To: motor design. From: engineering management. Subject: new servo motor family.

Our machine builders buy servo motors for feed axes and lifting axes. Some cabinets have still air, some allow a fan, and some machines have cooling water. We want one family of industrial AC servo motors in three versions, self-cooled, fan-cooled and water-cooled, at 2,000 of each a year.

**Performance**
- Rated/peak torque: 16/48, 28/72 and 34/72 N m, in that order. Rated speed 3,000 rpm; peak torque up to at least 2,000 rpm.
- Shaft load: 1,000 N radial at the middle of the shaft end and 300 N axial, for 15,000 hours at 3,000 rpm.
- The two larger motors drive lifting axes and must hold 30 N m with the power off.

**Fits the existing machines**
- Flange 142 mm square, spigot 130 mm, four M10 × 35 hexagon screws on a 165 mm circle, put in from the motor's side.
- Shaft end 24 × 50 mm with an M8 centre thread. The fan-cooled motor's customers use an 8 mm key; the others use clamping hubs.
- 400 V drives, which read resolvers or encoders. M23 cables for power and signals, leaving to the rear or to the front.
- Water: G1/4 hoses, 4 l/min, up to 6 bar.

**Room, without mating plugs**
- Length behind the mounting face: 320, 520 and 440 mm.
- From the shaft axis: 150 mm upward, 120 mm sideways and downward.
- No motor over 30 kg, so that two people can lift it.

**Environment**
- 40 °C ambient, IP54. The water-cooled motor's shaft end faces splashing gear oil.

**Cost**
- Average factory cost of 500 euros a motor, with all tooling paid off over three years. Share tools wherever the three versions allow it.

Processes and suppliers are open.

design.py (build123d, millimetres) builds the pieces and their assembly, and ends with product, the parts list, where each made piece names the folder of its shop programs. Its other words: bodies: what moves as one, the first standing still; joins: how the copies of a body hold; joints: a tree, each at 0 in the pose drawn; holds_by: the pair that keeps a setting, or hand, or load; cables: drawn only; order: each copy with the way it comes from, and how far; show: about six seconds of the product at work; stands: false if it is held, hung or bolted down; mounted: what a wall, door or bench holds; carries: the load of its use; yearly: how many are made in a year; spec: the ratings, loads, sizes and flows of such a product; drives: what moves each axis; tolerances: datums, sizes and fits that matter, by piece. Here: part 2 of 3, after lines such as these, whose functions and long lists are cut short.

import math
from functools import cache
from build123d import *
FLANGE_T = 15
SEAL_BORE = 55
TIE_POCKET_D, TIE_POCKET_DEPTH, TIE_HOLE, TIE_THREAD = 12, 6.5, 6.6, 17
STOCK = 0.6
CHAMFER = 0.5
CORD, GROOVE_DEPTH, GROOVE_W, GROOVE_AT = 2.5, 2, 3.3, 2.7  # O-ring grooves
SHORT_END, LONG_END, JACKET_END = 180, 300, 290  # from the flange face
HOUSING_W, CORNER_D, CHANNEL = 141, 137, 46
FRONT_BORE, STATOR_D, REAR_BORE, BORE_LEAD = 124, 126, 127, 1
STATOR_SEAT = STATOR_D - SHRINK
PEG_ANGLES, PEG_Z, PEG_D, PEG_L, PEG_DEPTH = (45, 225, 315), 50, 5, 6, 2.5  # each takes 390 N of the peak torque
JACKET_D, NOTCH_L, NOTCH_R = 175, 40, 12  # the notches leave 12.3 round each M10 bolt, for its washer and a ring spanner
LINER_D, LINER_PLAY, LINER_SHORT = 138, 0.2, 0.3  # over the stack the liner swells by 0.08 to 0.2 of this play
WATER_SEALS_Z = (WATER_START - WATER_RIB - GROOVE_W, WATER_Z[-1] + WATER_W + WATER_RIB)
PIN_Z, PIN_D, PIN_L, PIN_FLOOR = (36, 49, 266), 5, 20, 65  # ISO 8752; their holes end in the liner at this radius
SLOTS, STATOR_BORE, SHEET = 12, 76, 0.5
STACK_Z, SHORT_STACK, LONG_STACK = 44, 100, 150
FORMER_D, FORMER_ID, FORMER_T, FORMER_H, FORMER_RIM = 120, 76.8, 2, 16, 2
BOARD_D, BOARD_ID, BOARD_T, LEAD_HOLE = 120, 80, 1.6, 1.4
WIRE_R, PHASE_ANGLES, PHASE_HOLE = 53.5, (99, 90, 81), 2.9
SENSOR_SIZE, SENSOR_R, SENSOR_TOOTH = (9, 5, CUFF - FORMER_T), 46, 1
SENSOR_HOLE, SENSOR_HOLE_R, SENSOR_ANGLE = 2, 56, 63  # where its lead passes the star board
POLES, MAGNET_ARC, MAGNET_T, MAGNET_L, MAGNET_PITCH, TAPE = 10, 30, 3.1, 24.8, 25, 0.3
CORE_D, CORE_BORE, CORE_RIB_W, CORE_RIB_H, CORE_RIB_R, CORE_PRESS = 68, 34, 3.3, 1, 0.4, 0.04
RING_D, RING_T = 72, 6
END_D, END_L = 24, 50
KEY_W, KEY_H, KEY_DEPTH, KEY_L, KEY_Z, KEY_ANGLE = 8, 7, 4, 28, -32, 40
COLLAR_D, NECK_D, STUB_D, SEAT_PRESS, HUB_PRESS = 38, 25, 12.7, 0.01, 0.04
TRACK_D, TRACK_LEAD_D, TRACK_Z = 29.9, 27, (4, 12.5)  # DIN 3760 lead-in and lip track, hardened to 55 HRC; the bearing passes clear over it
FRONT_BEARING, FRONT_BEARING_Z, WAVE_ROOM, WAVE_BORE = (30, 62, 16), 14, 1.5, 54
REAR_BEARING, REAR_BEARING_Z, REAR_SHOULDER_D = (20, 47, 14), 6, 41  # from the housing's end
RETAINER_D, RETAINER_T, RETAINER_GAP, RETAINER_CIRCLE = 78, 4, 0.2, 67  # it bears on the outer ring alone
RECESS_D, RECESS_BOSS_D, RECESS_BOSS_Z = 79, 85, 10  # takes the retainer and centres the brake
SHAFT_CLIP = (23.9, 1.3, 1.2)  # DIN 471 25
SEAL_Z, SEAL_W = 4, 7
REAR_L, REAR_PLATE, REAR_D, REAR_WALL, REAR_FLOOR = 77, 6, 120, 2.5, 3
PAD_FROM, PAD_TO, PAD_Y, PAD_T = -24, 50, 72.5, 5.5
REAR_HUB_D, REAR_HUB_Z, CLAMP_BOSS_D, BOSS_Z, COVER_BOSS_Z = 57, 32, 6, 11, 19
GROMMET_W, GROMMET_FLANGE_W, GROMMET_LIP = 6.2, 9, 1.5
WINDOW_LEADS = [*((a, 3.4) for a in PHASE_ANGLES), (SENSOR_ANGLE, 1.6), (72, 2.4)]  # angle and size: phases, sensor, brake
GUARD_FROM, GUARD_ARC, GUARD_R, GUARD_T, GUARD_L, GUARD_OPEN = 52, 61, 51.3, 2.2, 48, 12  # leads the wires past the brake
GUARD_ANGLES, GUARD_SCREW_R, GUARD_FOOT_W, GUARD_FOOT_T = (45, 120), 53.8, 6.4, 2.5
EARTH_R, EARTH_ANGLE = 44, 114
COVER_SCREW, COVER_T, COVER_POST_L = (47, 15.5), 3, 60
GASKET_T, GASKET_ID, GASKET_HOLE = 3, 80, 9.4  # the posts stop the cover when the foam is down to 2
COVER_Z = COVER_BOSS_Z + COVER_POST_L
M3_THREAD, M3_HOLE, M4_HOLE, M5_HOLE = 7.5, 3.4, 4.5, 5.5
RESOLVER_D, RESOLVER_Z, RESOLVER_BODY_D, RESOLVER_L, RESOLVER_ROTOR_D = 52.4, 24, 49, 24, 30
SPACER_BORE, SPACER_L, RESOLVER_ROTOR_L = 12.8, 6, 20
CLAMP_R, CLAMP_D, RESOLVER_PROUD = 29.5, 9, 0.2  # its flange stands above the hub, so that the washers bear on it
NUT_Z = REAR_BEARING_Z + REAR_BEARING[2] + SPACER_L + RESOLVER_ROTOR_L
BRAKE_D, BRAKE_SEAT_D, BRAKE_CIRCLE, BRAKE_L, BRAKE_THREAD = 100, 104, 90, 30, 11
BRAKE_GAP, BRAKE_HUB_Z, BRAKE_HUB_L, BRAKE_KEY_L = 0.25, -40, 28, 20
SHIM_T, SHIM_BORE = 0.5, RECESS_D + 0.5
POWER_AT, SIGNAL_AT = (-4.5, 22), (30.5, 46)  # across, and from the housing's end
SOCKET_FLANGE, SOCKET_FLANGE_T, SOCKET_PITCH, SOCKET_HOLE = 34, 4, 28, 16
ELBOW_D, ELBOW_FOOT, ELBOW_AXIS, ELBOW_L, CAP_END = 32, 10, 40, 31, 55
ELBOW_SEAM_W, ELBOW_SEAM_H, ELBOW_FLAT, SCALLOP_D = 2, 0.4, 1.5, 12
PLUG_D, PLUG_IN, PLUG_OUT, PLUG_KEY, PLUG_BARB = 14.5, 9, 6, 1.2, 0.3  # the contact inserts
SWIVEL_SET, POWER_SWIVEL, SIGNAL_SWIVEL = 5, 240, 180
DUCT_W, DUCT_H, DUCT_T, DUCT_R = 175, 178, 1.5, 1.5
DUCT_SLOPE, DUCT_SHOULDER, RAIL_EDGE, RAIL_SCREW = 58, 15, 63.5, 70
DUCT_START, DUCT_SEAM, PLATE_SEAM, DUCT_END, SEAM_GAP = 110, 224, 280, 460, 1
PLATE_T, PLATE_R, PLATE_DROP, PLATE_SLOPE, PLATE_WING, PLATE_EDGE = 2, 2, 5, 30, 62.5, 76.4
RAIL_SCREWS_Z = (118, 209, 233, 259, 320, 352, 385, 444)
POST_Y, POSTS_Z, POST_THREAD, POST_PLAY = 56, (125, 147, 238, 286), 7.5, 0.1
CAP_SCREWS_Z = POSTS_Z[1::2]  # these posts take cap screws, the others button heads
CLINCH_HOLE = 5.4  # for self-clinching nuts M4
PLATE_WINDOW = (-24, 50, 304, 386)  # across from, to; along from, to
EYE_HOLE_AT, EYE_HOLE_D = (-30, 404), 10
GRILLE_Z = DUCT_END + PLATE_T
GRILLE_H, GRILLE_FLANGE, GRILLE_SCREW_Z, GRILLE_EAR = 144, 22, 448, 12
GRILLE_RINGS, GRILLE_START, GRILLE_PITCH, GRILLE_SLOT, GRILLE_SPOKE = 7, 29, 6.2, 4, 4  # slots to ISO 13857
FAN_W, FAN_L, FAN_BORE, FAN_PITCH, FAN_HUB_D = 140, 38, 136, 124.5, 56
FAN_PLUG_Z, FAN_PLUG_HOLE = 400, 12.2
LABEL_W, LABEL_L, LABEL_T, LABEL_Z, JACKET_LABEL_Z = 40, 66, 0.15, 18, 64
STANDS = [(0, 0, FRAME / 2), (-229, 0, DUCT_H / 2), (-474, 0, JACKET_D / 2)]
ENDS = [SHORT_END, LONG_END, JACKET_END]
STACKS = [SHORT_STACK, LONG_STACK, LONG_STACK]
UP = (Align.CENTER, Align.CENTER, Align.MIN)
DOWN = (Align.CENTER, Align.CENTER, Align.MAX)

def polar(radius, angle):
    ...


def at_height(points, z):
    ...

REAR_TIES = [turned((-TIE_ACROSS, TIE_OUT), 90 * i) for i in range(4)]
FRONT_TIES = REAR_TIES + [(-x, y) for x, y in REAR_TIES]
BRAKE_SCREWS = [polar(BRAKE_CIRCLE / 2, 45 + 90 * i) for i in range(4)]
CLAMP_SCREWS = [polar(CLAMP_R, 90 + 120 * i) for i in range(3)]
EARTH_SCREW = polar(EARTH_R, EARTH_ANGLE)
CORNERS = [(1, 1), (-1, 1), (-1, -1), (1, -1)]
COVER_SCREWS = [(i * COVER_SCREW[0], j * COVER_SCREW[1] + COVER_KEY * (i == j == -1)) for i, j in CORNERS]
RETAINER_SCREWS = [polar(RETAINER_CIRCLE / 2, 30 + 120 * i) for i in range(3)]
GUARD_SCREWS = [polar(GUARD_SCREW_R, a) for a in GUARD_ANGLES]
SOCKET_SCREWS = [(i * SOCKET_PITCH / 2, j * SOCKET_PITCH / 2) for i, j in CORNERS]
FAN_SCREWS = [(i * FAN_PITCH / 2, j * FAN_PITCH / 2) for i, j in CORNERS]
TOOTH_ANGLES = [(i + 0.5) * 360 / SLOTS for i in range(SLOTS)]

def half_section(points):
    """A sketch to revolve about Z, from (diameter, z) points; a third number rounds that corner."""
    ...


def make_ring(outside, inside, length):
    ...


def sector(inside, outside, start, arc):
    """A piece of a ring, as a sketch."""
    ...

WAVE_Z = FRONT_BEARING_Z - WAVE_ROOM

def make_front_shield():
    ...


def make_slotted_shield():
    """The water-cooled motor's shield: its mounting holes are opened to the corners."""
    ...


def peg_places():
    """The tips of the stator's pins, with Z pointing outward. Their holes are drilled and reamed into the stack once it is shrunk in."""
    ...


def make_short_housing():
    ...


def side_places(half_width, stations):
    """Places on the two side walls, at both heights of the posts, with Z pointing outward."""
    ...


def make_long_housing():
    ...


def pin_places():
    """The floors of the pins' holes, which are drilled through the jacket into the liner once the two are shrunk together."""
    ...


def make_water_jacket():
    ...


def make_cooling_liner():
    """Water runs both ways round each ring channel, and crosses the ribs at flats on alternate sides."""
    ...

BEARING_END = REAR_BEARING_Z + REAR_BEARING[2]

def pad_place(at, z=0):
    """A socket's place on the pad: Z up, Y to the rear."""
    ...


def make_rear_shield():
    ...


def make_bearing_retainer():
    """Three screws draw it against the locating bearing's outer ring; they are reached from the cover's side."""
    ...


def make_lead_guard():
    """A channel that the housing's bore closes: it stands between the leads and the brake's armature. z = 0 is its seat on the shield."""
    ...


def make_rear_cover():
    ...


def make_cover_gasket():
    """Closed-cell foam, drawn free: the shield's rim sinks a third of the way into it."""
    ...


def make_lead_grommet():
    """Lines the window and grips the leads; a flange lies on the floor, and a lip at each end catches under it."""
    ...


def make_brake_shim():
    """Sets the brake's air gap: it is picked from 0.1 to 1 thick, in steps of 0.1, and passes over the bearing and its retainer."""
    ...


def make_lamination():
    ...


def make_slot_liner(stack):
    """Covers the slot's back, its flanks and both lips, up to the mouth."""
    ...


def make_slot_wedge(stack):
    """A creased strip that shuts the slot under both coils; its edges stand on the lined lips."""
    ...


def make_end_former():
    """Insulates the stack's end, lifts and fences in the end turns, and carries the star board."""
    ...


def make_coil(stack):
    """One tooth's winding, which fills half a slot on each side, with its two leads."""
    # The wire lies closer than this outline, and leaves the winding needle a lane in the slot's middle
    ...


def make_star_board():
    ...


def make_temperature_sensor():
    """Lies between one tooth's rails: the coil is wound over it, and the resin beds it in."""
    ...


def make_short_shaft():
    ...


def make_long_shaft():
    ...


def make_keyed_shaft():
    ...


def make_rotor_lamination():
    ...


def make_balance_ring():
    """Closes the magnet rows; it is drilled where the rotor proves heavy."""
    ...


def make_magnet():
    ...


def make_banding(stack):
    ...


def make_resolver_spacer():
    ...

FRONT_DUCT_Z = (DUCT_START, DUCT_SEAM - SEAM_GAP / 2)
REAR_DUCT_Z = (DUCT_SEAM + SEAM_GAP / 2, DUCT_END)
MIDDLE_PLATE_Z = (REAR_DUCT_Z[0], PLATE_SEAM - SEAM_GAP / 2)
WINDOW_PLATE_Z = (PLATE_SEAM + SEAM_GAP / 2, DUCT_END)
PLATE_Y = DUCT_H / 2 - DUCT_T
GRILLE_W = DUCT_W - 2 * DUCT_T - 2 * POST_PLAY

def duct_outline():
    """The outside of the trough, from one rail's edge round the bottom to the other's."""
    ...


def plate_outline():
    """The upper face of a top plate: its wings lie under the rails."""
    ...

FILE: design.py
def bent_section(outline, thickness, radii):
    """The section of a bent sheet, which lies to the right of the outline; radii: the outline's, at each bend."""
    with BuildSketch() as section:
        with BuildLine():
            FilletPolyline(outline, radius=radii)
            offset(amount=thickness, side=Side.RIGHT)
        make_face()
    return section.sketch


def rail_places(span, height):
    return [Plane((side * RAIL_SCREW, height, z), x_dir=(1, 0, 0), z_dir=(0, 1, 0)).location for z in RAIL_SCREWS_Z if span[0] < z < span[1]
            for side in (-1, 1)]


def duct(span):
    with BuildPart() as trough:
        with BuildSketch(Plane.XY.offset(span[0])):
            add(bent_section(duct_outline(), DUCT_T, DUCT_R + DUCT_T))
        extrude(amount=span[1] - span[0])
        with Locations(*rail_places(span, DUCT_H / 2), *side_places(DUCT_W / 2, [z for z in (*POSTS_Z, GRILLE_SCREW_Z) if span[0] < z < span[1]])):
            Hole(M4_HOLE / 2, 2 * DUCT_T)
    return trough.part


def make_front_duct():
    with BuildPart() as trough:
        add(duct(FRONT_DUCT_Z))
    return trough.part


FAN_PLUG_PLACE = Plane((DUCT_W / 2, 0, FAN_PLUG_Z), x_dir=(0, 0, 1), z_dir=(1, 0, 0)).location


def make_rear_duct():
    with BuildPart() as trough:
        add(duct(REAR_DUCT_Z))
        with Locations(FAN_PLUG_PLACE):
            Hole(FAN_PLUG_HOLE / 2, 2 * DUCT_T)
    return trough.part


def top_plate(span):
    with BuildPart() as plate:
        with BuildSketch(Plane.XY.offset(span[0])):
            add(bent_section(plate_outline(), PLATE_T, [PLATE_R + PLATE_T, PLATE_R, PLATE_R, PLATE_R + PLATE_T]))
        extrude(amount=span[1] - span[0])
        with Locations(rail_places(span, PLATE_Y)):
            Hole(CLINCH_HOLE / 2, 2 * PLATE_T)
    return plate.part


def make_front_plate():
    with BuildPart() as plate:
        add(top_plate(FRONT_DUCT_Z))
    return plate.part


def make_middle_plate():
    with BuildPart() as plate:
        add(top_plate(MIDDLE_PLATE_Z))
    return plate.part


def make_window_plate():
    x0, x1, z0, z1 = PLATE_WINDOW
    with BuildPart() as plate:
        add(top_plate(WINDOW_PLATE_Z))
        with BuildSketch(Plane.XZ.offset(-PLATE_Y)):
            with Locations((x0, z0)):
                RectangleRounded(x1 - x0, z1 - z0, 2, align=Align.MIN)
            with Locations(EYE_HOLE_AT):
                Circle(EYE_HOLE_D / 2)
        extrude(amount=PLATE_DROP + 2 * PLATE_T, mode=Mode.SUBTRACT)
    return plate.part


def grille_slots():
    """Radius, first angle and arc of each slot."""
    radii = [GRILLE_START + i * GRILLE_PITCH for i in range(GRILLE_RINGS)]
    ends = [math.degrees(math.asin((GRILLE_SPOKE + GRILLE_SLOT) / 2 / r)) for r in radii]
    return [(r, 45 + 90 * i + end, 90 - 2 * end) for r, end in zip(radii, ends) for i in range(4)]


def grille_face():
    """One side of the grille's face, from the bottom up. It stops on the ends of trough and top plate; the ear at its corner is a grip."""
    side, bottom, top = GRILLE_W / 2 - PLATE_T - PLATE_R - 1, 0.2 - DUCT_H / 2, PLATE_Y - PLATE_DROP
    ear = [(DUCT_W / 2 - 2, bottom), (DUCT_W / 2, bottom + 2), (DUCT_W / 2, bottom + GRILLE_EAR - 2), (DUCT_W / 2 - 2, bottom + GRILLE_EAR)]
    return [*ear, (side, bottom + GRILLE_EAR), (side, -GRILLE_H / 2), (side, GRILLE_H / 2), (side - 2, top)]


def make_fan_grille():
    """Closes the duct and carries the fan; its outer face is z = 0."""
    half = GRILLE_W / 2
    with BuildPart() as grille:
        with BuildSketch(Plane.XZ):
            add(bent_section([(-half, -GRILLE_FLANGE), (-half, 0), (half, 0), (half, -GRILLE_FLANGE)], PLATE_T, PLATE_R + PLATE_T))
        extrude(amount=GRILLE_H / 2, both=True)
        with BuildSketch():
            Polygon(*grille_face(), *[(-x, y) for x, y in grille_face()[::-1]], align=None)
        extrude(amount=-PLATE_T)
        with BuildSketch():
            for radius, start, arc in grille_slots():
                SlotArc(CenterArc((0, 0), radius, start, arc, mode=Mode.PRIVATE), GRILLE_SLOT)
            with Locations(FAN_SCREWS):
                Circle(M4_HOLE / 2)
        extrude(amount=-PLATE_T, mode=Mode.SUBTRACT)
        with Locations(side_places(half, [GRILLE_SCREW_Z - GRILLE_Z])):
            Hole(CLINCH_HOLE / 2, 2 * PLATE_T)
    return grille.part


# ---------------------------------------------------------------- bought units, to catalogue sizes

def make_bearing_inner(size, shoulder):
    bore, _, width = size
    with BuildPart() as ring:
        race = [(shoulder, width * 0.3), (shoulder - 2.4, width * 0.4), (shoulder - 2.4, width * 0.6), (shoulder, width * 0.7)]
        revolve(half_section([(bore, CHAMFER), (bore + 2 * CHAMFER, 0), (shoulder, 0), *race, (shoulder, width), (bore + 2 * CHAMFER, width),
                              (bore, width - CHAMFER)]), Axis.Z)
    return ring.part


def make_bearing_outer(size, shoulder):
    """The outer ring with its balls and its two recessed shields."""
    _, outside, width = size
    inside, rim = shoulder + 0.6, outside - (outside - shoulder) * 0.38
    balls = [(inside, width * 0.725 - 0.05), (shoulder - 2.36, width * 0.6 - 0.02), (shoulder - 2.36, width * 0.4 + 0.02),
             (inside, width * 0.275 + 0.05)]
    with BuildPart() as ring:
        revolve(half_section([(inside, 0.8), (rim, 0.8), (rim, 0), (outside, 0, 1), (outside, width, 1), (rim, width), (rim, width - 0.8),
                              (inside, width - 0.8), *balls]), Axis.Z)
    return ring.part


def make_wave_spring():
    """Five waves, 2.9 high when free; drawn 0.2 into the ring that it presses on."""
    sheet, rise = 0.5, WAVE_ROOM + 0.2 - 0.5
    with BuildPart() as spring:
        for crest in range(10):
            for step in range(4):
                angle = 36 * crest + 12 * step
                with BuildSketch(Plane.XZ.rotated((0, 0, angle))), Locations((WAVE_BORE / 2, rise * (1 - math.cos(math.radians(5 * angle))) / 2)):
                    Rectangle(3.7, sheet, align=Align.MIN)
            loft()
    return spring.part


def make_shaft_seal():
    bore = FRONT_BEARING[0]
    with BuildPart() as seal:
        revolve(half_section([(SEAL_BORE + 0.2, 0.5), (SEAL_BORE - 1, 0), (bore + 3, 0), (bore - 0.6, 4.5), (bore + 1, 6), (bore + 5, 6),
                              (bore + 6, 2), (SEAL_BORE - 4, 2), (SEAL_BORE - 4, SEAL_W), (SEAL_BORE + 0.2, SEAL_W)]), Axis.Z)
    return seal.part


def make_circlip(outside, inside, thickness, lug_circle):
    with BuildPart() as clip:
        with BuildSketch():
            Circle(outside / 2)
            Circle(inside / 2, mode=Mode.SUBTRACT)
            Rectangle(outside, 4, align=(Align.MIN, Align.CENTER), mode=Mode.SUBTRACT)
            with Locations((lug_circle / 2, 4), (lug_circle / 2, -4)):
                Circle(2.2)
                Circle(1, mode=Mode.SUBTRACT)
        extrude(amount=thickness)
    return clip.part


def make_key(length):
    with BuildPart() as key:
        with BuildSketch():
            SlotOverall(length, KEY_W)
        extrude(amount=KEY_H)
        chamfer(key.edges().group_by(Axis.Z)[0] + key.edges().group_by(Axis.Z)[-1], 0.3)
    return key.part


def make_brake_magnet():
    """Yoke, coil and magnet ring; z = 0 is its seat on the shim."""
    spigot = RECESS_D - 0.05
    with BuildPart() as brake:
        revolve(half_section([(38, -BRAKE_L), (BRAKE_D, -BRAKE_L), (BRAKE_D, 0), (spigot, 0), (spigot, 1.3), (spigot - 0.6, 1.6),
                              (spigot - 6, 1.6), (spigot - 6, 0), (38, 0)]), Axis.Z)
        with Locations(BRAKE_SCREWS):
            Hole(2.5, BRAKE_THREAD)
    return brake.part


def make_brake_armature():
    """Hub, flat spring and armature plate, drawn released; the hub is pressed up to the shaft's shoulder."""
    face = -SHIM_T - BRAKE_L - BRAKE_GAP - BRAKE_HUB_Z
    with BuildPart() as armature:
        revolve(half_section([(NECK_D + 1, 0), (84, 0), (84, 4), (BRAKE_D, 4), (BRAKE_D, face), (36, face), (36, BRAKE_HUB_L),
                              (NECK_D, BRAKE_HUB_L), (NECK_D, 0.5)]), Axis.Z)
        Box(KEY_W + 0.03, NECK_D / 2 + KEY_H - KEY_DEPTH + 0.3, BRAKE_HUB_L, align=(Align.CENTER, Align.MIN, Align.MIN), mode=Mode.SUBTRACT)
    return armature.part


def make_resolver_stator():
    flange, d, bore = REAR_HUB_Z + RESOLVER_PROUD - RESOLVER_Z, RESOLVER_D - 0.03, RESOLVER_ROTOR_D + 0.8
    with BuildPart() as stator:
        revolve(half_section([(bore, 0), (d - 1, 0), (d, 0.5), (d, flange), (RESOLVER_BODY_D, flange), (RESOLVER_BODY_D, RESOLVER_L, 1),
                              (bore, RESOLVER_L)]), Axis.Z)
    return stator.part


def make_resolver_rotor():
    return make_ring(RESOLVER_ROTOR_D, STUB_D + 0.02, RESOLVER_ROTOR_L)


def make_lead_plug(play=0):
    """The keyed insert that a socket's leads end in. Their contacts clip into it from the side; it passes the pad's hole and snaps into the base."""
    d = PLUG_D + 2 * play
    with BuildPart() as plug:
        revolve(half_section([(0, -PLUG_OUT), (d, -PLUG_OUT), (d, 3), (d + 2 * PLUG_BARB + 0.1, 3), (d, 5), (d, PLUG_IN - 1), (d - 1, PLUG_IN),
                              (0, PLUG_IN)]), Axis.Z)
        split(bisect_by=Plane.YZ.offset(d / 2 - PLUG_KEY), keep=Keep.BOTTOM)
    return plug.part


def make_socket_base():
    """Flange, neck, collar and the lug that limits the swivel; the leads' plug enters its underside."""
    with BuildPart() as base:
        with BuildSketch():
            RectangleRounded(SOCKET_FLANGE, SOCKET_FLANGE, 3)
            with Locations(SOCKET_SCREWS):
                Circle(1.6, mode=Mode.SUBTRACT)
        extrude(amount=SOCKET_FLANGE_T)
        revolve(half_section([(0, 1), (29, 1), (29, ELBOW_FOOT - 2.5), (ELBOW_D, ELBOW_FOOT - 2.5, 0.8), (ELBOW_D, ELBOW_FOOT, 0.8),
                              (19, ELBOW_FOOT), (19, ELBOW_FOOT + 5), (22, ELBOW_FOOT + 5), (22, ELBOW_FOOT + 8), (0, ELBOW_FOOT + 8)]), Axis.Z)
        with BuildSketch(Plane.XY.offset(ELBOW_FOOT)):
            add(sector(9, 12, -10, 20))
        extrude(amount=3)
        add(make_ring(22.2, 18, 1.15), mode=Mode.SUBTRACT)
        add(make_lead_plug(play=0.05), mode=Mode.SUBTRACT)
    return base.part


def make_socket_elbow(swivel, pins):
    """The mitred body with its M23 x 1 nose and its pins; swivel: how far it turns, anticlockwise from above."""
    r = ELBOW_D / 2
    mitre = Plane((0, 0, ELBOW_AXIS), z_dir=(0, 1, 1))
    with BuildPart() as barrel:
        with BuildSketch(Plane.XZ.offset(r + 1)), Locations((0, ELBOW_AXIS)):
            Circle(r)
        extrude(amount=-r - 1 - ELBOW_L)
        split(bisect_by=mitre, keep=Keep.TOP)
    with BuildPart() as elbow:
        with Locations((0, 0, ELBOW_FOOT)):
            Cylinder(r, ELBOW_AXIS + r, align=UP)
        split(bisect_by=mitre, keep=Keep.BOTTOM)
        add(barrel.part)
        with BuildSketch(Plane(mitre.origin, x_dir=(1, 0, 0), z_dir=mitre.z_dir)):  # the bead along the mitre
            Ellipse(r + ELBOW_SEAM_H, (r + ELBOW_SEAM_H) * math.sqrt(2))
        extrude(amount=ELBOW_SEAM_W / 2, both=True)
        with BuildSketch(Plane.YZ) as profile:  # the flat back, rounded over into the top
            with Locations((ELBOW_FLAT - r, 0)):
                Rectangle(2 * CAP_END, ELBOW_AXIS + r + ELBOW_SEAM_H, align=Align.MIN)
            fillet(profile.vertices().sort_by_distance((-r, ELBOW_AXIS + r, 0))[0], 3 * ELBOW_FLAT)
        extrude(amount=ELBOW_D, both=True, mode=Mode.INTERSECT)
        with Locations(at_height(SOCKET_SCREWS, ELBOW_FOOT)):  # scallops over the flange's screws
            Cone(SCALLOP_D / 2 + 1, SCALLOP_D / 4, ELBOW_AXIS - ELBOW_FOOT - r + 4, align=UP, mode=Mode.SUBTRACT)
        revolve(half_section([(29, ELBOW_FOOT), (ELBOW_D + 1, ELBOW_FOOT), (ELBOW_D + 1, ELBOW_FOOT + 9), (29, ELBOW_FOOT + 7)]), Axis.Z,
                mode=Mode.SUBTRACT)
        with Locations((0, r - 1, ELBOW_FOOT + 1)):  # boss of the swivel's friction screw
            Cylinder(4.5, ELBOW_AXIS - ELBOW_FOOT - r + 3, align=UP)
        with Locations(Plane((0, ELBOW_L, ELBOW_AXIS), x_dir=(1, 0, 0), z_dir=(0, 1, 0))):
            add(make_ring(23, 19, CAP_END - ELBOW_L - 3))
            Cylinder(9.5, 6, align=UP)
            with PolarLocations(6, pins):
                Cylinder(1 if pins < 8 else 0.5, 16, align=UP)
        revolve(half_section([(d, ELBOW_FOOT + z) for d, z in ((0, 0), (19.1, 0), (19.1, 4.95), (22.2, 4.95), (22.2, 8.2), (0, 8.2))]), Axis.Z,
                mode=Mode.SUBTRACT)
        with BuildSketch(Plane.XY.offset(ELBOW_FOOT)):
            add(sector(9, 12.2, SWIVEL_SET - 10 - max(swivel, 0), abs(swivel) + 20))
        extrude(amount=3.2, mode=Mode.SUBTRACT)
    return elbow.part


def make_dust_cap():
    length = CAP_END - ELBOW_L
    with BuildPart() as cap:
        revolve(half_section([(22.4, 0), (ELBOW_D + 0.6, 0), (ELBOW_D + 0.6, length - 3), (ELBOW_D + 2.6, length - 3), (ELBOW_D + 2.6, length, 1),
                              (0, length), (0, length - 2), (22.4, length - 2)]), Axis.Z)
    return cap.part


def make_fan_frame():
    """z = 0 is the intake face; the motor stands on four struts at the outlet."""
    with BuildPart() as frame:
        with BuildSketch():
            RectangleRounded(FAN_W, FAN_W, 8)
            Circle(FAN_BORE / 2, mode=Mode.SUBTRACT)
        extrude(amount=-FAN_L)
        with BuildSketch(Plane.XY.offset(-FAN_L)):
            Circle(FAN_HUB_D / 2)
            with PolarLocations(FAN_BORE / 4 + 0.5, 4):
                Rectangle(FAN_BORE / 2, 5)
        extrude(amount=4)
        with Locations((0, 0, -FAN_L)):
            Cylinder(FAN_HUB_D / 2 - 4, FAN_L - 8, align=UP)
        with Locations(FAN_SCREWS):
            Hole(2, 12)
    return frame.part


def make_fan_impeller():
    with BuildPart() as blades:
        with PolarLocations(FAN_BORE / 3, 7), Locations((0, 0, -17)):
            Box(FAN_BORE / 2.4, 44, 1.6, rotation=(34, 0, 0))
        add(make_ring(FAN_BORE - 3, FAN_HUB_D - 2, FAN_L).moved(Location((0, 0, -FAN_L))), mode=Mode.INTERSECT)
    with BuildPart() as impeller:
        revolve(half_section([(0, -3), (FAN_HUB_D, -3, 3), (FAN_HUB_D, 5 - FAN_L), (FAN_HUB_D - 7.8, 5 - FAN_L), (FAN_HUB_D - 7.8, -7.9),
                              (0, -7.9)]), Axis.Z)
        add(blades.part)
    return impeller.part


def hexagon(across_flats):
    with BuildSketch() as sketch:
        RegularPolygon(across_flats / 2, 6, major_radius=False)
    return sketch.sketch


def make_fan_plug():
    with BuildPart() as plug:
        extrude(hexagon(17), amount=4)
        revolve(half_section([(0, -8), (12, -8), (12, 15), (8.5, 15), (8.5, 6), (0, 6)]), Axis.Z)
        with PolarLocations(2.5, 4):
            Cylinder(0.5, 13, align=UP)
    return plug.part


POST_L = DUCT_W / 2 - DUCT_T - CHANNEL


def make_post(length):
    with BuildPart() as post:
        extrude(hexagon(8), amount=length)
        Cylinder(2, 6, align=DOWN)
        with Locations((0, 0, length)):
            Hole(2, 9)
    return post.part


def make_clinch_nut():
    with BuildPart() as nut:
        revolve(half_section([(4, -0.9), (CLINCH_HOLE, -0.9), (CLINCH_HOLE, 0), (7.9, 0), (7.9, 2), (4, 2)]), Axis.Z)
    return nut.part


def make_ring_lug():
    with BuildPart() as lug:
        with BuildSketch():
            Circle(4)
            Rectangle(8, 4, align=(Align.MIN, Align.CENTER))
            Circle(2.15, mode=Mode.SUBTRACT)
        extrude(amount=0.8)
        with Locations((10, 0, 2.2)):
            Cylinder(2.2, 6, rotation=(0, 90, 0))
    return lug.part


def make_flat_label():
    with BuildPart() as label:
        with BuildSketch():
            RectangleRounded(LABEL_W, LABEL_L, 1.5, align=(Align.CENTER, Align.MIN))
        extrude(amount=LABEL_T)
    return label.part


def make_curved_label():
    arc = math.degrees(2 * LABEL_W / JACKET_D)
    with BuildPart() as label:
        extrude(sector(JACKET_D / 2, JACKET_D / 2 + LABEL_T, 90 - arc / 2, arc), amount=LABEL_L)
    return label.part


def make_o_ring(bore, cord):
    with BuildPart() as ring:
        Torus((bore + cord) / 2, cord / 2)
    return ring.part


def make_cap_screw(d, length):
    """ISO 4762."""
    head, key = {3: (5.5, 2.5), 4: (7, 3), 5: (8.5, 4), 6: (10, 5)}[d]
    with BuildPart() as screw:
        revolve(half_section([(0, -length), (0.8 * d, -length), (d, 0.1 * d - length), (d, 0), (head, 0), (head, 0.9 * d), (head - 0.2 * d, d),
                              (0, d)]), Axis.Z)
        extrude(Plane.XY.offset(d) * hexagon(key), amount=-0.55 * d, mode=Mode.SUBTRACT)
    return screw.part


CLAMP_SCREW, SEAL_SCREW, LUG_SCREW = (3, 6, CLAMP_D, 0.8), (4, 10, 8, 1), (4, 8, 8, 0.5)  # thread, length, washer, its thickness


def make_washer_screw(d, length, washer, thickness):
    """A socket screw with its captive washer, whose underside is z = 0."""
    with BuildPart() as screw:
        add(make_ring(washer, d - 0.5, thickness))
        with Locations((0, 0, thickness)):
            add(make_cap_screw(d, length))
    return screw.part


def make_button_screw(length):
    """ISO 7380 M4."""
    with BuildPart() as screw:
        with BuildSketch(Plane.XZ):
            with BuildLine():
                Polyline((1.55, 2.2), (0, 2.2), (0, -length), (1.55, -length), (2, 0.45 - length), (2, 0), (3.8, 0), (3.8, 0.35))
                RadiusArc((1.55, 2.2), (3.8, 0.35), 4.2)
            make_face()
        revolve(axis=Axis.Z)
        extrude(Plane.XY.offset(2.2) * hexagon(2.5), amount=-1.3, mode=Mode.SUBTRACT)
    return screw.part


def make_spring_pin():
    """ISO 8752, as it sits in its hole."""
    with BuildPart() as pin:
        revolve(half_section([(PIN_D - 2, 0), (PIN_D - 0.6, 0), (PIN_D, 0.6), (PIN_D, PIN_L - 0.6), (PIN_D - 0.6, PIN_L), (PIN_D - 2, PIN_L)]), Axis.Z)
        Box(PIN_D, 0.3, PIN_L, align=(Align.MIN, Align.CENTER, Align.MIN), mode=Mode.SUBTRACT)
    return pin.part


def make_stator_pin():
    with BuildPart() as pin:
        Cylinder(PEG_D / 2, PEG_L, align=UP)
        chamfer(pin.edges().filter_by(GeomType.CIRCLE), 0.3)
    return pin.part


def make_thin_nut():
    """ISO 4035 M12 x 1."""
    with BuildPart() as nut:
        extrude(hexagon(18), amount=6)
        Hole(6)
    return nut.part


# ---------------------------------------------------------------- assembly

MOTORS = [Plane(stand, x_dir=(-1, 0, 0), z_dir=(0, 1, 0)).location for stand in STANDS]
SELF_COOLED, FAN_COOLED, WATER_COOLED = MOTORS
REARS = [motor * Pos(Z=end) for motor, end in zip(MOTORS, ENDS)]
STATORS = [motor * Pos(Z=STACK_Z) for motor in MOTORS]
BOARDS = [stator * Pos(Z=stack + FORMER_H) for stator, stack in zip(STATORS, STACKS)]
SHAFTS = [SELF_COOLED, FAN_COOLED * Rot(Z=KEY_ANGLE), WATER_COOLED]
BRAKE_HUBS = [place * Pos(Z=end + BRAKE_HUB_Z) for place, end in zip(SHAFTS[1:], ENDS[1:])]
POWER = [rear * pad_place(POWER_AT) for rear in REARS]
SIGNAL = [rear * pad_place(SIGNAL_AT) for rear in REARS]
SOCKETS = [place for pair in zip(POWER, SIGNAL) for place in pair]
FAN = FAN_COOLED * Pos(Z=DUCT_END)
BUTTONS_Z = (*POSTS_Z[::2], GRILLE_SCREW_Z)
FLIP = Rot(X=180)
SET = Rot(Z=-SWIVEL_SET)
LUG_TURN = Rot(Z=EARTH_ANGLE - 90)


def key_place(diameter, z):
    return Plane((0, diameter / 2 - KEY_DEPTH, z), x_dir=(0, 0, 1), z_dir=(0, 1, 0)).location


def magnet_places(stack):
    start = STACK_Z + (MAGNET_PITCH - MAGNET_L) / 2
    return [Location((0, 0, start + z), i * 360 / POLES) for z in range(0, stack, MAGNET_PITCH) for i in range(POLES)]


if __name__ == "__main__":
    front_shield, rear_shield, rear_cover = make_front_shield(), make_rear_shield(), make_rear_cover()
    gasket, grommet, guard = make_cover_gasket(), make_lead_grommet(), make_lead_guard()
    lamination, former, board, sensor = make_lamination(), make_end_former(), make_star_board(), make_temperature_sensor()
    short_liner, long_liner = make_slot_liner(SHORT_STACK), make_slot_liner(LONG_STACK)
    short_wedge, long_wedge = make_slot_wedge(SHORT_STACK), make_slot_wedge(LONG_STACK)
    short_coil, long_coil = make_coil(SHORT_STACK), make_coil(LONG_STACK)
    rotor_sheet, balance_ring, magnet, long_banding = make_rotor_lamination(), make_balance_ring(), make_magnet(), make_banding(LONG_STACK)
    front_inner, front_outer = make_bearing_inner(FRONT_BEARING, 39), make_bearing_outer(FRONT_BEARING, 39)
    rear_inner, rear_outer = make_bearing_inner(REAR_BEARING, 28.6), make_bearing_outer(REAR_BEARING, 28.6)
    retainer, shaft_clip = make_bearing_retainer(), make_circlip(29.5, SHAFT_CLIP[0], SHAFT_CLIP[2], 28.5)
    brake_magnet, brake_armature, brake_key, shim = make_brake_magnet(), make_brake_armature(), make_key(BRAKE_KEY_L), make_brake_shim()
    resolver_stator, resolver_rotor, spacer, nut = make_resolver_stator(), make_resolver_rotor(), make_resolver_spacer(), make_thin_nut()
    base, plug, cap = make_socket_base(), make_lead_plug(), make_dust_cap()
    power_elbow, signal_elbow = make_socket_elbow(-POWER_SWIVEL, 6), make_socket_elbow(SIGNAL_SWIVEL, 12)
    front_seal, rear_seal, water_seal = (make_o_ring(bore - 2 * GROOVE_DEPTH, CORD) for bore in (FRONT_BORE, REAR_BORE, LINER_D))
    wave_spring, shaft_seal, socket_seal = make_wave_spring(), make_shaft_seal(), make_o_ring(18, 1.5)
    lug, label = make_ring_lug(), make_flat_label()
    duct_post, cover_post, clinch_nut = make_post(POST_L), make_post(COVER_POST_L), make_clinch_nut()
    m6, m5, m4, m3, button = make_cap_screw(6, 20), make_cap_screw(5, 20), make_cap_screw(4, 8), make_cap_screw(3, 8), make_button_screw(8)
    clamp_screw, cover_screw, earth_screw = (make_washer_screw(*size) for size in (CLAMP_SCREW, SEAL_SCREW, LUG_SCREW))
    pin, peg = make_spring_pin(), make_stator_pin()
    groove = GROOVE_AT + GROOVE_W / 2
    assembly = Compound(children=[
        *[motor * front_shield for motor in MOTORS[:2]],  # Front shield
        WATER_COOLED * make_slotted_shield(),  # Slotted shield-1
        SELF_COOLED * make_short_housing(),  # Short housing-1
        FAN_COOLED * make_long_housing(),  # Long housing-1
        WATER_COOLED * make_water_jacket(),  # Water jacket-1
        WATER_COOLED * make_cooling_liner(),  # Cooling liner-1
        *[WATER_COOLED * Pos(Z=z + GROOVE_W / 2) * water_seal for z in WATER_SEALS_Z],  # Water O-ring
        *[WATER_COOLED * place * pin for place in pin_places()],  # Liner pin
        *[rear * rear_shield for rear in REARS],  # Rear shield
        *[rear * grommet for rear in REARS],  # Lead grommet
        *[rear * Pos(Z=-STOCK) * guard for rear in REARS[1:]],  # Lead guard
        *[rear * Pos(*at, -STOCK - GUARD_FOOT_T) * FLIP * m3 for rear in REARS[1:] for at in GUARD_SCREWS],  # Guard screw
        *[rear * Pos(*at, COVER_BOSS_Z) * cover_post for rear in REARS for at in COVER_SCREWS],  # Cover post
        *[rear * Pos(Z=COVER_Z - GASKET_T) * gasket for rear in REARS],  # Cover gasket
        *[rear * Pos(Z=COVER_Z) * rear_cover for rear in REARS],  # Rear cover
        *[rear * Pos(*at, COVER_Z + COVER_T) * cover_screw for rear in REARS for at in COVER_SCREWS],  # Cover screw
        *[motor * Pos(*at, TIE_POCKET_DEPTH) * FLIP * m6 for motor in MOTORS for at in FRONT_TIES],  # Front screw
        *[rear * Pos(*at, REAR_PLATE) * m6 for rear in REARS for at in REAR_TIES],  # Rear screw
        *[motor * Pos(Z=FLANGE_T + groove) * front_seal for motor in MOTORS],  # Front O-ring
        *[rear * Pos(Z=-groove) * rear_seal for rear in REARS],  # Rear O-ring
        *[stator * Pos(Z=i * SHEET) * lamination for stator, stack in zip(STATORS, STACKS) for i in range(round(stack / SHEET))],  # Stator lamination
        *[motor * place * peg for motor in MOTORS for place in peg_places()],  # Stator pin
        *[stator * end * former for stator, stack in zip(STATORS, STACKS) for end in (FLIP, Pos(Z=stack))],  # End former
        *[STATORS[0] * Rot(Z=i * 360 / SLOTS) * short_liner for i in range(SLOTS)],  # Short slot liner
        *[stator * Rot(Z=i * 360 / SLOTS) * long_liner for stator in STATORS[1:] for i in range(SLOTS)],  # Long slot liner
        *[STATORS[0] * Rot(Z=i * 360 / SLOTS) * short_wedge for i in range(SLOTS)],  # Short slot wedge
        *[stator * Rot(Z=i * 360 / SLOTS) * long_wedge for stator in STATORS[1:] for i in range(SLOTS)],  # Long slot wedge
        *[STATORS[0] * Rot(Z=a) * short_coil for a in TOOTH_ANGLES],  # Short coil
        *[stator * Rot(Z=a) * long_coil for stator in STATORS[1:] for a in TOOTH_ANGLES],  # Long coil
        *[place * board for place in BOARDS],  # Star board
        *[stator * Rot(Z=TOOTH_ANGLES[SENSOR_TOOTH]) * Pos(SENSOR_R, 0, stack + FORMER_T) * sensor for stator, stack in zip(STATORS, STACKS)],  # Temperature sensor
        SHAFTS[0] * make_short_shaft(),  # Short shaft-1
        SHAFTS[1] * make_keyed_shaft(),  # Keyed shaft-1
        SHAFTS[2] * make_long_shaft(),  # Long shaft-1
        SHAFTS[1] * key_place(END_D, KEY_Z) * make_key(KEY_L),  # Shaft key-1
        *[place * Pos(Z=STACK_Z + i * SHEET) * rotor_sheet for place, stack in zip(SHAFTS, STACKS) for i in range(round(stack / SHEET))],  # Rotor lamination
        *[place * Pos(Z=STACK_Z + z) * balance_ring for place, stack in zip(SHAFTS, STACKS) for z in (-RING_T, stack)],  # Balance ring
        *[place * seat * magnet for place, stack in zip(SHAFTS, STACKS) for seat in magnet_places(stack)],  # Rotor magnet
        STATORS[0] * make_banding(SHORT_STACK),  # Short banding-1
        *[stator * long_banding for stator in STATORS[1:]],  # Long banding
        *[motor * Pos(Z=FRONT_BEARING_Z) * front_inner for motor in MOTORS],  # Front bearing inner ring
        *[motor * Pos(Z=FRONT_BEARING_Z) * front_outer for motor in MOTORS],  # Front bearing outer ring
        *[motor * Pos(Z=WAVE_Z) * wave_spring for motor in MOTORS],  # Wave spring
        *[motor * Pos(Z=SEAL_Z + SEAL_W) * FLIP * shaft_seal for motor in MOTORS[:2]],  # Dry shaft seal
        WATER_COOLED * Pos(Z=SEAL_Z + SEAL_W) * FLIP * shaft_seal,  # Shaft seal-1
        *[rear * Pos(Z=REAR_BEARING_Z) * rear_inner for rear in REARS],  # Rear bearing inner ring

        *[rear * Pos(Z=REAR_BEARING_Z) * rear_outer for rear in REARS],  # Rear bearing outer ring
        *[rear * Pos(Z=REAR_BEARING_Z - RETAINER_T) * retainer for rear in REARS],  # Bearing retainer
        *[rear * Pos(*at, RECESS_BOSS_Z) * m4 for rear in REARS for at in RETAINER_SCREWS],  # Retainer screw
        *[rear * Pos(Z=-SHIM_T) * shim for rear in REARS[1:]],  # Brake shim
        *[rear * Pos(Z=-SHIM_T) * brake_magnet for rear in REARS[1:]],  # Brake magnet
        *[rear * Pos(*at, BOSS_Z) * m5 for rear in REARS[1:] for at in BRAKE_SCREWS],  # Brake screw
        *[place * brake_armature for place in BRAKE_HUBS],  # Brake armature
        *[place * key_place(NECK_D, BRAKE_HUB_L / 2) * brake_key for place in BRAKE_HUBS],  # Brake key
        *[place * Pos(Z=BRAKE_HUB_L + 0.05) * shaft_clip for place in BRAKE_HUBS],  # Brake circlip
        *[rear * Pos(Z=BEARING_END) * spacer for rear in REARS],  # Resolver spacer
        *[rear * Pos(Z=BEARING_END + SPACER_L) * resolver_rotor for rear in REARS],  # Resolver rotor
        *[rear * Pos(Z=NUT_Z) * nut for rear in REARS],  # Resolver nut
        *[rear * Pos(Z=RESOLVER_Z) * resolver_stator for rear in REARS],  # Resolver stator
        *[rear * Pos(*at, REAR_HUB_Z + RESOLVER_PROUD) * clamp_screw for rear in REARS for at in CLAMP_SCREWS],  # Clamp screw
        *[rear * Pos(*EARTH_SCREW, BOSS_Z) * LUG_TURN * lug for rear in REARS],  # Earth lug
        *[rear * Pos(*EARTH_SCREW, BOSS_Z + 0.8) * earth_screw for rear in REARS],  # Earth screw
        *[place * base for place in POWER],  # Power socket base
        *[place * SET * power_elbow for place in POWER],  # Power socket elbow
        *[place * base for place in SIGNAL],  # Signal socket base
        *[place * SET * signal_elbow for place in SIGNAL],  # Signal socket elbow
        *[place * plug for place in POWER],  # Power lead plug
        *[place * plug for place in SIGNAL],  # Signal lead plug
        *[place * SET * Location((0, ELBOW_L, ELBOW_AXIS), (-90, 0, 0)) * cap for place in SOCKETS],  # Dust cap
        *[place * Pos(Z=0.55) * socket_seal for place in SOCKETS],  # Socket O-ring
        *[place * Pos(*at, SOCKET_FLANGE_T) * m3 for place in SOCKETS for at in SOCKET_SCREWS],  # Socket screw
        *[FAN_COOLED * place * duct_post for place in side_places(CHANNEL, POSTS_Z)],  # Duct post
        FAN_COOLED * make_front_duct(),  # Front duct-1
        FAN_COOLED * make_rear_duct(),  # Rear duct-1
        FAN_COOLED * make_front_plate(),  # Front plate-1
        FAN_COOLED * make_middle_plate(),  # Middle plate-1
        FAN_COOLED * make_window_plate(),  # Window plate-1
        *[FAN_COOLED * place * FLIP * clinch_nut for place in rail_places((DUCT_START, DUCT_END), PLATE_Y - PLATE_T)],  # Plate nut
        *[FAN_COOLED * place * button for place in rail_places((DUCT_START, DUCT_END), DUCT_H / 2)],  # Rail screw
        *[FAN_COOLED * place * button for place in side_places(DUCT_W / 2, BUTTONS_Z)],  # Duct screw
        *[FAN_COOLED * place * m4 for place in side_places(DUCT_W / 2, CAP_SCREWS_Z)],  # Duct cap screw
        FAN_COOLED * Pos(Z=GRILLE_Z) * make_fan_grille(),  # Fan grille-1
        *[FAN_COOLED * place * FLIP * clinch_nut for place in side_places(GRILLE_W / 2 - PLATE_T, [GRILLE_SCREW_Z])],  # Grille nut
        FAN * make_fan_frame(),  # Fan frame-1
        FAN * make_fan_impeller(),  # Fan impeller-1
        *[FAN * Pos(*at, PLATE_T) * button for at in FAN_SCREWS],  # Fan screw
        FAN_COOLED * FAN_PLUG_PLACE * make_fan_plug(),  # Fan plug-1
        FAN_COOLED * FAN_PLUG_PLACE * Pos(Z=-DUCT_T) * FLIP * nut,  # Fan plug nut-1
        *[motor * Plane((0, HOUSING_W / 2, LABEL_Z), x_dir=(-1, 0, 0), z_dir=(0, 1, 0)).location * label for motor in MOTORS[:2]],  # Flat label
        WATER_COOLED * Pos(Z=JACKET_LABEL_Z) * make_curved_label(),  # Curved label-1
    ])


# ---------------------------------------------------------------- product

def copies(name, first, count=1):
    return [f"{name}-{first + i}" for i in range(count)]


def each(name, motor, count=1):
    """The copies that one motor takes of a piece that all three have."""
    return copies(name, motor * count + 1, count)


def stacked(name, motor, counts):
    """The same, where the number differs from motor to motor."""
    return copies(name, sum(counts[:motor]) + 1, counts[motor])


def by_length(name, motor, count=1):
    return each(f"Short {name}", 0, count) if motor == 0 else each(f"Long {name}", motor - 1, count)


def spot(place, *point):
    return [round(v, 2) for v in (place * Pos(*point)).position]


def heading(place, *way):
    return [round(v, 3) for v in (place * Pos(*way)).position - place.position]


def put(names, way=None, travel=0):
    return {"put": names, "from": way, "travel": travel} if way else {"put": names}


def fit(diameter, z, size, position=None):
    return {"at": [0, 0, z], "d": diameter, "size": size, **({"position": position} if position else {})}


def level(diameter, z, within, angle=270):
    """A plane face, so near its place from the first datum."""
    return {"at": [*(round(v, 2) for v in polar(diameter / 2, angle)), z], "place": within}


def thread(d, pitch, start, end, male=False):
    return {"male": male, "d": d, "pitch": pitch, "from": list(start), "to": list(end)}


KINDS = ["self-cooled", "fan-cooled", "water-cooled"]
SHIELD = ["Front shield-1", "Front shield-2", "Slotted shield-1"]
SEAL = ["Dry shaft seal-1", "Dry shaft seal-2", "Shaft seal-1"]
HOUSING = ["Short housing-1", "Long housing-1", "Cooling liner-1"]
SHAFT = ["Short shaft-1", "Keyed shaft-1", "Long shaft-1"]
SHEETS = [stacked("Stator lamination", m, [round(s / SHEET) for s in STACKS]) for m in range(3)]
CORES = [stacked("Rotor lamination", m, [round(s / SHEET) for s in STACKS]) for m in range(3)]
MAGNETS = [stacked("Rotor magnet", m, [s // MAGNET_PITCH * POLES for s in STACKS]) for m in range(3)]
FRONT, REAR, ABOVE, BELOW = [0, -1, 0], [0, 1, 0], [0, 0, 1], [0, 0, -1]
RATED, PEAK, RPM = (16, 28, 34), (48, 72, 72), 3000  # N m; the peak is there to about 2,200 rpm
PLATES = {"Front plate-1": FRONT_DUCT_Z, "Middle plate-1": MIDDLE_PLATE_Z, "Window plate-1": WINDOW_PLATE_Z}
PLATE_NUTS = {plate: [name for i, z in enumerate(RAIL_SCREWS_Z) if span[0] < z < span[1] for name in copies("Plate nut", 2 * i + 1, 2)]
              for plate, span in PLATES.items()}


def rotor_copies(m):
    one = [name for piece in ("Front bearing inner ring", "Rear bearing inner ring", "Resolver spacer", "Resolver rotor", "Resolver nut")
           for name in each(piece, m)]
    brake = [f"Brake armature-{m}", f"Brake key-{m}", f"Brake circlip-{m}"] if m else []
    return [SHAFT[m], *CORES[m], *MAGNETS[m], *each("Balance ring", m, 2), *by_length("banding", m), *one, *brake, *(["Shaft key-1"] if m == 1 else [])]


def motor_joins(m):
    n, sheets, coils, liners, formers = m + 1, SHEETS[m], by_length("coil", m, SLOTS), by_length("slot liner", m, SLOTS), each("End former", m, 2)
    return [
        *[[a, b, "glue"] for pack in (sheets, CORES[m]) for a, b in zip(pack, pack[1:])],  # baked bonding varnish
        *[[pack[i], seat, "press"] for pack, seat in ((sheets, HOUSING[m]), (CORES[m], SHAFT[m])) for i in (0, -1)],
        *[[peg, HOUSING[m], "press"] for peg in each("Stator pin", m, len(PEG_ANGLES))],
        # The impregnating resin bonds stack, formers, liners, wedges and coils wherever they touch
        [formers[0], sheets[0], "glue"], [formers[1], sheets[-1], "glue"],
        *[[liner, coil, "glue"] for liner, coil in zip(liners, coils)],
        *[[wedge, coil, "glue"] for wedge, coil in zip(by_length("slot wedge", m, SLOTS), coils)],
        *[[coil, formers[0], "glue"] for coil in coils],
        *[[coil, f"Star board-{n}", "solder"] for coil in coils],
        *[[f"Temperature sensor-{n}", name, "glue"] for name in (formers[1], coils[SENSOR_TOOTH])],
        *[[name, SHAFT[m], "press"] for name in (*each("Balance ring", m, 2), f"Front bearing inner ring-{n}", f"Rear bearing inner ring-{n}")],
        # Each magnet is bonded to all sheets under it, and the tape to all magnets
        *[[name, CORES[m][round((i // POLES + 0.5) * MAGNET_PITCH / SHEET)], "glue"] for i, name in enumerate(MAGNETS[m])],
        [*by_length("banding", m), MAGNETS[m][0], "glue"],
        [f"Lead grommet-{n}", f"Rear shield-{n}", "press"], *([[f"Brake armature-{m}", SHAFT[m], "press"]] if m else []),
        *[[f"{use} lead plug-{n}", f"{use} socket base-{n}", "snap"] for use in ("Power", "Signal")],
        [f"Dust cap-{2 * n - 1}", f"Power socket elbow-{n}", "press"], [f"Dust cap-{2 * n}", f"Signal socket elbow-{n}", "press"],
    ]


def stator_steps(m):
    # The stack is baked before it is wound, and the finished stator is impregnated
    n, formers = m + 1, each("End former", m, 2)
    liners, coils = by_length("slot liner", m, SLOTS), by_length("coil", m, SLOTS)
    return [{"group": f"stator {n}", "steps": [
        put(SHEETS[m][:1]), *[put([sheet], REAR, 5) for sheet in SHEETS[m][1:]],
        put(formers[:1], FRONT, 20), put(formers[1:], REAR, 20), put(liners, REAR, STACKS[m] + 25), put([f"Temperature sensor-{n}"], REAR, 20),
        {"put": coils, "in_place": "wound"}, put(by_length("slot wedge", m, SLOTS), REAR, STACKS[m] + 25), put([f"Star board-{n}"], REAR, 10)]}]


def rotor_steps(m):
    """The pack is baked in a jig and shrunk on as one. The rear shield goes on outside the housing, where a feeler gauge reaches the brake's gap."""
    # The gap is gauged with the rotor pushed to the rear, as the wave spring holds it
    # The tape is cured and the rotor balanced before the bearing goes on
    n, rings, length = m + 1, each("Balance ring", m, 2), ENDS[m] + 30
    pack = [put(CORES[m][:1]), *[put([sheet], REAR, 5) for sheet in CORES[m][1:]]]
    steps = [put([SHAFT[m]]), *[put([name], REAR, length) for name in (rings[0], f"@pack {n}", rings[1])],
             *[put([name], heading(SHAFTS[m], *polar(1, i * 360 / POLES), 0), 10) for i, name in enumerate(MAGNETS[m])],
             {"put": by_length("banding", m), "in_place": "wound"},
             put([f"Front bearing inner ring-{n}", f"Front bearing outer ring-{n}"], FRONT, 90)]
    if m:
        steps += [put([f"Brake key-{m}"], heading(SHAFTS[m], 0, 1, 0), 15), put([f"Brake armature-{m}"], REAR, 110),
                  put([f"Brake circlip-{m}"], REAR, 80)]
    steps += [put([f"@rear {n}"], REAR, 110), *[put(each(f"Resolver {name}", m), REAR, 85) for name in ("spacer", "rotor", "nut")]]
    return [{"group": f"pack {n}", "steps": pack}, {"group": f"rotor {n}", "steps": steps}]


def rear_steps(m):
    """With the screws of retainer and brake out, the shield draws off again and leaves the bearing on the shaft."""
    n = m + 1
    steps = [put([f"Rear shield-{n}"]), put([f"Rear O-ring-{n}"], FRONT, 15),
             put([f"Rear bearing inner ring-{n}", f"Rear bearing outer ring-{n}"], FRONT, 35), put([f"Bearing retainer-{n}"], FRONT, 20),
             put(each("Retainer screw", m, 3), REAR, 90)]
    if m:
        steps += [put([f"Lead guard-{m}"], FRONT, 15), put(each("Guard screw", m - 1, 2), FRONT, 60),
                  put([f"Brake shim-{m}"], FRONT, 55), put([f"Brake magnet-{m}"], FRONT, 55), put(each("Brake screw", m - 1, 4), REAR, 90)]
    return [{"group": f"rear {n}", "steps": steps}]


def socket_groups(m):
    """The leads are drawn up through the pad, and plugged into the socket before it is screwed down."""
    n = m + 1
    return [{"group": f"{use.lower()} socket {n}",
             "steps": [put([f"{use} socket base-{n}", f"{use} socket elbow-{n}"]), put([f"{use} lead plug-{n}"], BELOW, 15)]}
            for use in ("Signal", "Power")]


def shrink_steps(m):
    """The stator drops into its hot housing with the leads at the top; setting the resolver takes up what it is off."""
    pegs = zip(each("Stator pin", m, len(PEG_ANGLES)), peg_places())
    return [put([HOUSING[m]]), put([f"@stator {m + 1}"], REAR, ENDS[m]), *[put([peg], heading(MOTORS[m] * place, 0, 0, 1), 30) for peg, place in pegs]]


def liner_groups():
    return [{"group": "liner", "steps": [*shrink_steps(2), put(["Water O-ring-1"], FRONT, 60), put(["Water O-ring-2"], REAR, 110)]}]


def housing_steps(m):
    if m < 2:
        return shrink_steps(m)
    return [put(["Water jacket-1"]), put(["@liner"], REAR, JACKET_END), put(copies("Liner pin", 1, len(PIN_Z)), ABOVE, 30)]


def on_side(name, count, side):
    return [copy for copy, (i, _) in zip(copies(name, 1, count), CORNERS * count) if i == side]


RAILS = copies("Rail screw", 1, 2 * len(RAIL_SCREWS_Z))


def duct_groups():
    # The clinch nuts are pressed in before the sheets are coated
    return [
        *[{"group": plate.removesuffix("-1").lower(), "steps": [put([plate]), put(nuts, BELOW, 10)]} for plate, nuts in PLATE_NUTS.items()],
        {"group": "front duct", "steps": [put(["Front duct-1"]), put(["@front plate"], BELOW, 20), put(RAILS[:4], ABOVE, 15)]},
        {"group": "rear duct", "steps": [put(["Rear duct-1"]), put(["Fan plug-1"], [-1, 0, 0], 15), put(["Fan plug nut-1"], [1, 0, 0], 15)]},
        {"group": "fan", "steps": [put(["Fan grille-1"]), *[put(on_side("Grille nut", 4, side), [side, 0, 0], 10) for side in (1, -1)],
                                   put(["Fan frame-1", "Fan impeller-1"], FRONT, 30), put(copies("Fan screw", 1, 4), REAR, 15)]},
    ]


def duct_steps():
    """The window plate hooks over the wired sockets, and the trough slides over both rear plates."""
    posts, screws = 4 * len(POSTS_Z), {"Duct screw": 4 * len(BUTTONS_Z), "Duct cap screw": 4 * len(CAP_SCREWS_Z)}
    hook = {"at": spot(REARS[1], 0, 112, 94), "axis": [1, 0, 0], "angle": -35}
    return [
        *[put(on_side("Duct post", posts, side), [-side, 0, 0], 45) for side in (1, -1)],
        put(["@front duct"], FRONT, 280), {"put": ["@window plate"], "turn": hook, "path": [[0, 45, 0], [0, 0, 100]]},
        put(["@middle plate"], ABOVE, 60), put(["@rear duct"], REAR, 260), put(RAILS[4:], ABOVE, 15), put(["@fan"], REAR, 50),
        *[put(on_side(name, count, side), [-side, 0, 0], 15) for name, count in screws.items() for side in (1, -1)],
    ]


def motor_steps(m):
    n = m + 1
    shield = [put([SHIELD[m]]), put([f"Front O-ring-{n}"], REAR, 20), put([f"Wave spring-{n}"], REAR, 25)]
    ahead, socket_screws = [[], duct_groups(), liner_groups()][m], each("Socket screw", m, 8)
    steps = [
        *housing_steps(m), put([f"@shield {n}"], FRONT, 25), put(each("Front screw", m, 8), FRONT, 30),
        put([f"@rotor {n}"], REAR, ENDS[m] + 60), put(each("Rear screw", m, 4), REAR, 90),
        put([SEAL[m]], FRONT, 70),
        *[put(each(name, m), REAR, 85) for name in ("Lead grommet", "Earth lug", "Earth screw", "Resolver stator")],
        put(each("Clamp screw", m, 3), REAR, 85), put(each("Socket O-ring", m, 2), ABOVE, 20),
        *[put([f"@{use} socket {n}"], ABOVE, 70) for use in ("signal", "power")],
        put([name for name, (_, along) in zip(socket_screws, 2 * CORNERS) if along < 0], ABOVE, 65),
        # The two screws under each barrel go in straight from above, with the elbow swivelled to the front
        {"put": [name for name, (_, along) in zip(socket_screws, 2 * CORNERS) if along > 0], "path": [[0, 0, 15.5], [0, 70, 0]]},
        put(each("Cover post", m, 4), REAR, 70), put([f"Cover gasket-{n}"], REAR, 10), put([f"Rear cover-{n}"], REAR, 10),
        put(each("Cover screw", m, 4), REAR, 15),
        *(duct_steps() if m == 1 else []),
        put(each("Dust cap", m, 2), heading(POWER[m] * SET, 0, 1, 0), 30),
        put([f"Flat label-{n}" if m < 2 else "Curved label-1"], ABOVE, 10),
        *([put(["Shaft key-1"], heading(SHAFTS[1], 0, 1, 0), 10)] if m == 1 else []),
    ]
    return [*stator_steps(m), *rear_steps(m), *rotor_steps(m), *socket_groups(m), {"group": f"shield {n}", "steps": shield}, *ahead,
            {"group": f"motor {n}", "steps": steps}, put([f"@motor {n}"], REAR, 70)]


def cable(d, finish, place, *points):
    return {"d": d, "finish": finish, "through": [["frames", spot(place, *at), heading(place, *way)] for at, way in points]}


def motor_cables(m):
    """From the rear shield's face: the winding's leads pass the brake in the guard and go through the grommet, and the power leads reach their plug by a slack loop."""
    rear, stack_end, back, up = REARS[m], STACK_Z + STACKS[m] - ENDS[m], (0, 0, 1), (0, 1, 0)
    board, plug_y = stack_end + FORMER_H + BOARD_T, PAD_Y - PLUG_OUT
    *phase_leads, (sensor_angle, sensor_d), (brake_angle, brake_d) = WINDOW_LEADS

    def guarded(angle):
        return [((*polar(GUARD_R + GUARD_T + 2, angle), -STOCK - z), back) for z in (GUARD_L, GUARD_OPEN)] if m else []

    def window(angle):
        return [((*polar(WIRE_R, angle), z), back) for z in (-STOCK - GROMMET_LIP, REAR_FLOOR + GROMMET_LIP)]

    def loop(lane):
        """A half turn on a slant, above the resolver; the lanes lie one round the other."""
        r, (x, y, z) = 12 + 4 * lane, (4, 46, 48)
        dx, dy = polar(r, -20)
        return [((x + dx, y + dy, z), back), ((x, y, z + r), (*polar(1, 160), 0)), ((x - dx, y - dy, z), (0, 0, -1))]

    def plug(at, across, along):
        return ((at[0] + across, plug_y, at[1] + along), up)

    phases = [cable(size, "black plastic", rear, ((*polar(WIRE_R, a), board), back), *guarded(a), *window(a), *loop(lane), plug(POWER_AT, across, 1))
              for lane, ((a, size), across) in enumerate(zip(phase_leads, (4, 0, -4)))]
    lug = polar(13, EARTH_ANGLE - 90)
    earth = cable(phase_leads[0][1], "green plastic", rear,
                  ((EARTH_SCREW[0] + lug[0], EARTH_SCREW[1] + lug[1], BOSS_Z + 2.2), (*polar(1, EARTH_ANGLE - 90), 0)),
                  ((14, 37, 41), back), ((1, 38, 54), (*polar(1, 160), 0)), ((-12, 48, 38), (0, 0, -1)), plug(POWER_AT, 1, -4))
    resolver = cable(4, "grey plastic", rear, ((*polar(RESOLVER_BODY_D / 2, 20), RESOLVER_Z + 19), (*polar(1, 20), 0)), ((36, 34, 58), up),
                     plug(SIGNAL_AT, 0, 2))
    tooth, bed = TOOTH_ANGLES[SENSOR_TOOTH], stack_end + FORMER_T + SENSOR_SIZE[2] / 2
    sensor = cable(sensor_d, "white plastic", rear, ((*polar(SENSOR_R + SENSOR_SIZE[0] / 2, tooth), bed), (*polar(1, tooth), 0)),
                   ((*polar(SENSOR_HOLE_R + 0.5, tooth + 7), bed), (*polar(1, tooth + 97), 0)),
                   *[((*polar(SENSOR_HOLE_R, sensor_angle), z), back) for z in (board - BOARD_T - 1, board)],
                   *guarded(sensor_angle), *window(sensor_angle), ((36, 38, 30), back), plug(SIGNAL_AT, 0, -4))
    brake = cable(brake_d, "red plastic", rear, ((*polar(BRAKE_D / 2, brake_angle), -11), (*polar(0.707, brake_angle), 0.707)), *window(brake_angle),
                  *loop(len(phases)), plug(POWER_AT, -4, -4))
    return [*phases, earth, resolver, sensor, *([brake] if m else [])]


def washer_screw(name, d, length, washer, thickness):
    return {"bought": f"socket screw M{d} x {length} with {name}", "finish": "zinc steel", "material": "bolt steel 23MnB4",
            "threads": [thread(d, {3: 0.5, 4: 0.7}[d], (0, 0, 0), (0, 0, thickness - length), True)]}


def post(length):
    return {"bought": f"hexagon spacer M4 x {length:g}, 8 across flats, male and female, {LOCKED}", "finish": "blackened steel",
            "material": "free-cutting steel 11SMnPb30",
            "threads": [thread(4, 0.7, (0, 0, 0), (0, 0, -6), True), thread(4, 0.7, (0, 0, length), (0, 0, length - 9))]}


def shaft_fits(end, braked=False):
    """The shaft end is k6, the bearing seats k5, the brake's seat s6; the shoulders set the preload and the brake's gap."""
    seats = [(END_D + SEAT_PRESS, -END_L + 8, [-0.008, 0.005]), (FRONT_BEARING[0] + SEAT_PRESS, FRONT_BEARING_Z + 8, [-0.008, 0.001]),
             (CORE_BORE + CORE_PRESS, STACK_Z + 50, "js5"), (REAR_BEARING[0] + SEAT_PRESS, end + REAR_BEARING_Z + 7, [-0.008, 0.001]),
             (STUB_D, end + NUT_Z - 10, "h6", 0.02)]
    brake = [fit(NECK_D + HUB_PRESS, end + BRAKE_HUB_Z + 2, "js6"), level(NECK_D + 4, end + BRAKE_HUB_Z, 0.05)] if braked else []
    track = {**fit(TRACK_D, sum(TRACK_Z) / 2, "js8"), "ra": 0.4}
    return {"general": "ISO 2768-mK", "datums": [[0, COLLAR_D / 2 - 2, FRONT_BEARING_Z + FRONT_BEARING[2]], [0, seats[1][0] / 2, seats[1][1]]],
            "features": [*(fit(*seat) for seat in seats), level(REAR_BEARING[0] + 3, end + REAR_BEARING_Z, 0.05), *brake, track]}


def housing_fits(start, end, rear_bore=REAR_BORE):
    """The stator's seat, the bores for both pilots, and the length between the shields."""
    return {"general": "ISO 2768-mK", "datums": [[0, REAR_BORE / 2 + 2, end], [0, STATOR_SEAT / 2, STACK_Z + 50]],
            "features": [fit(STATOR_SEAT, STACK_Z + 50, [-0.04, 0]), fit(FRONT_BORE, FLANGE_T + 12, "H7", 0.05), fit(rear_bore, end - 5, "H7", 0.05),
                         level(FRONT_BORE + 6, start, 0.1)]}
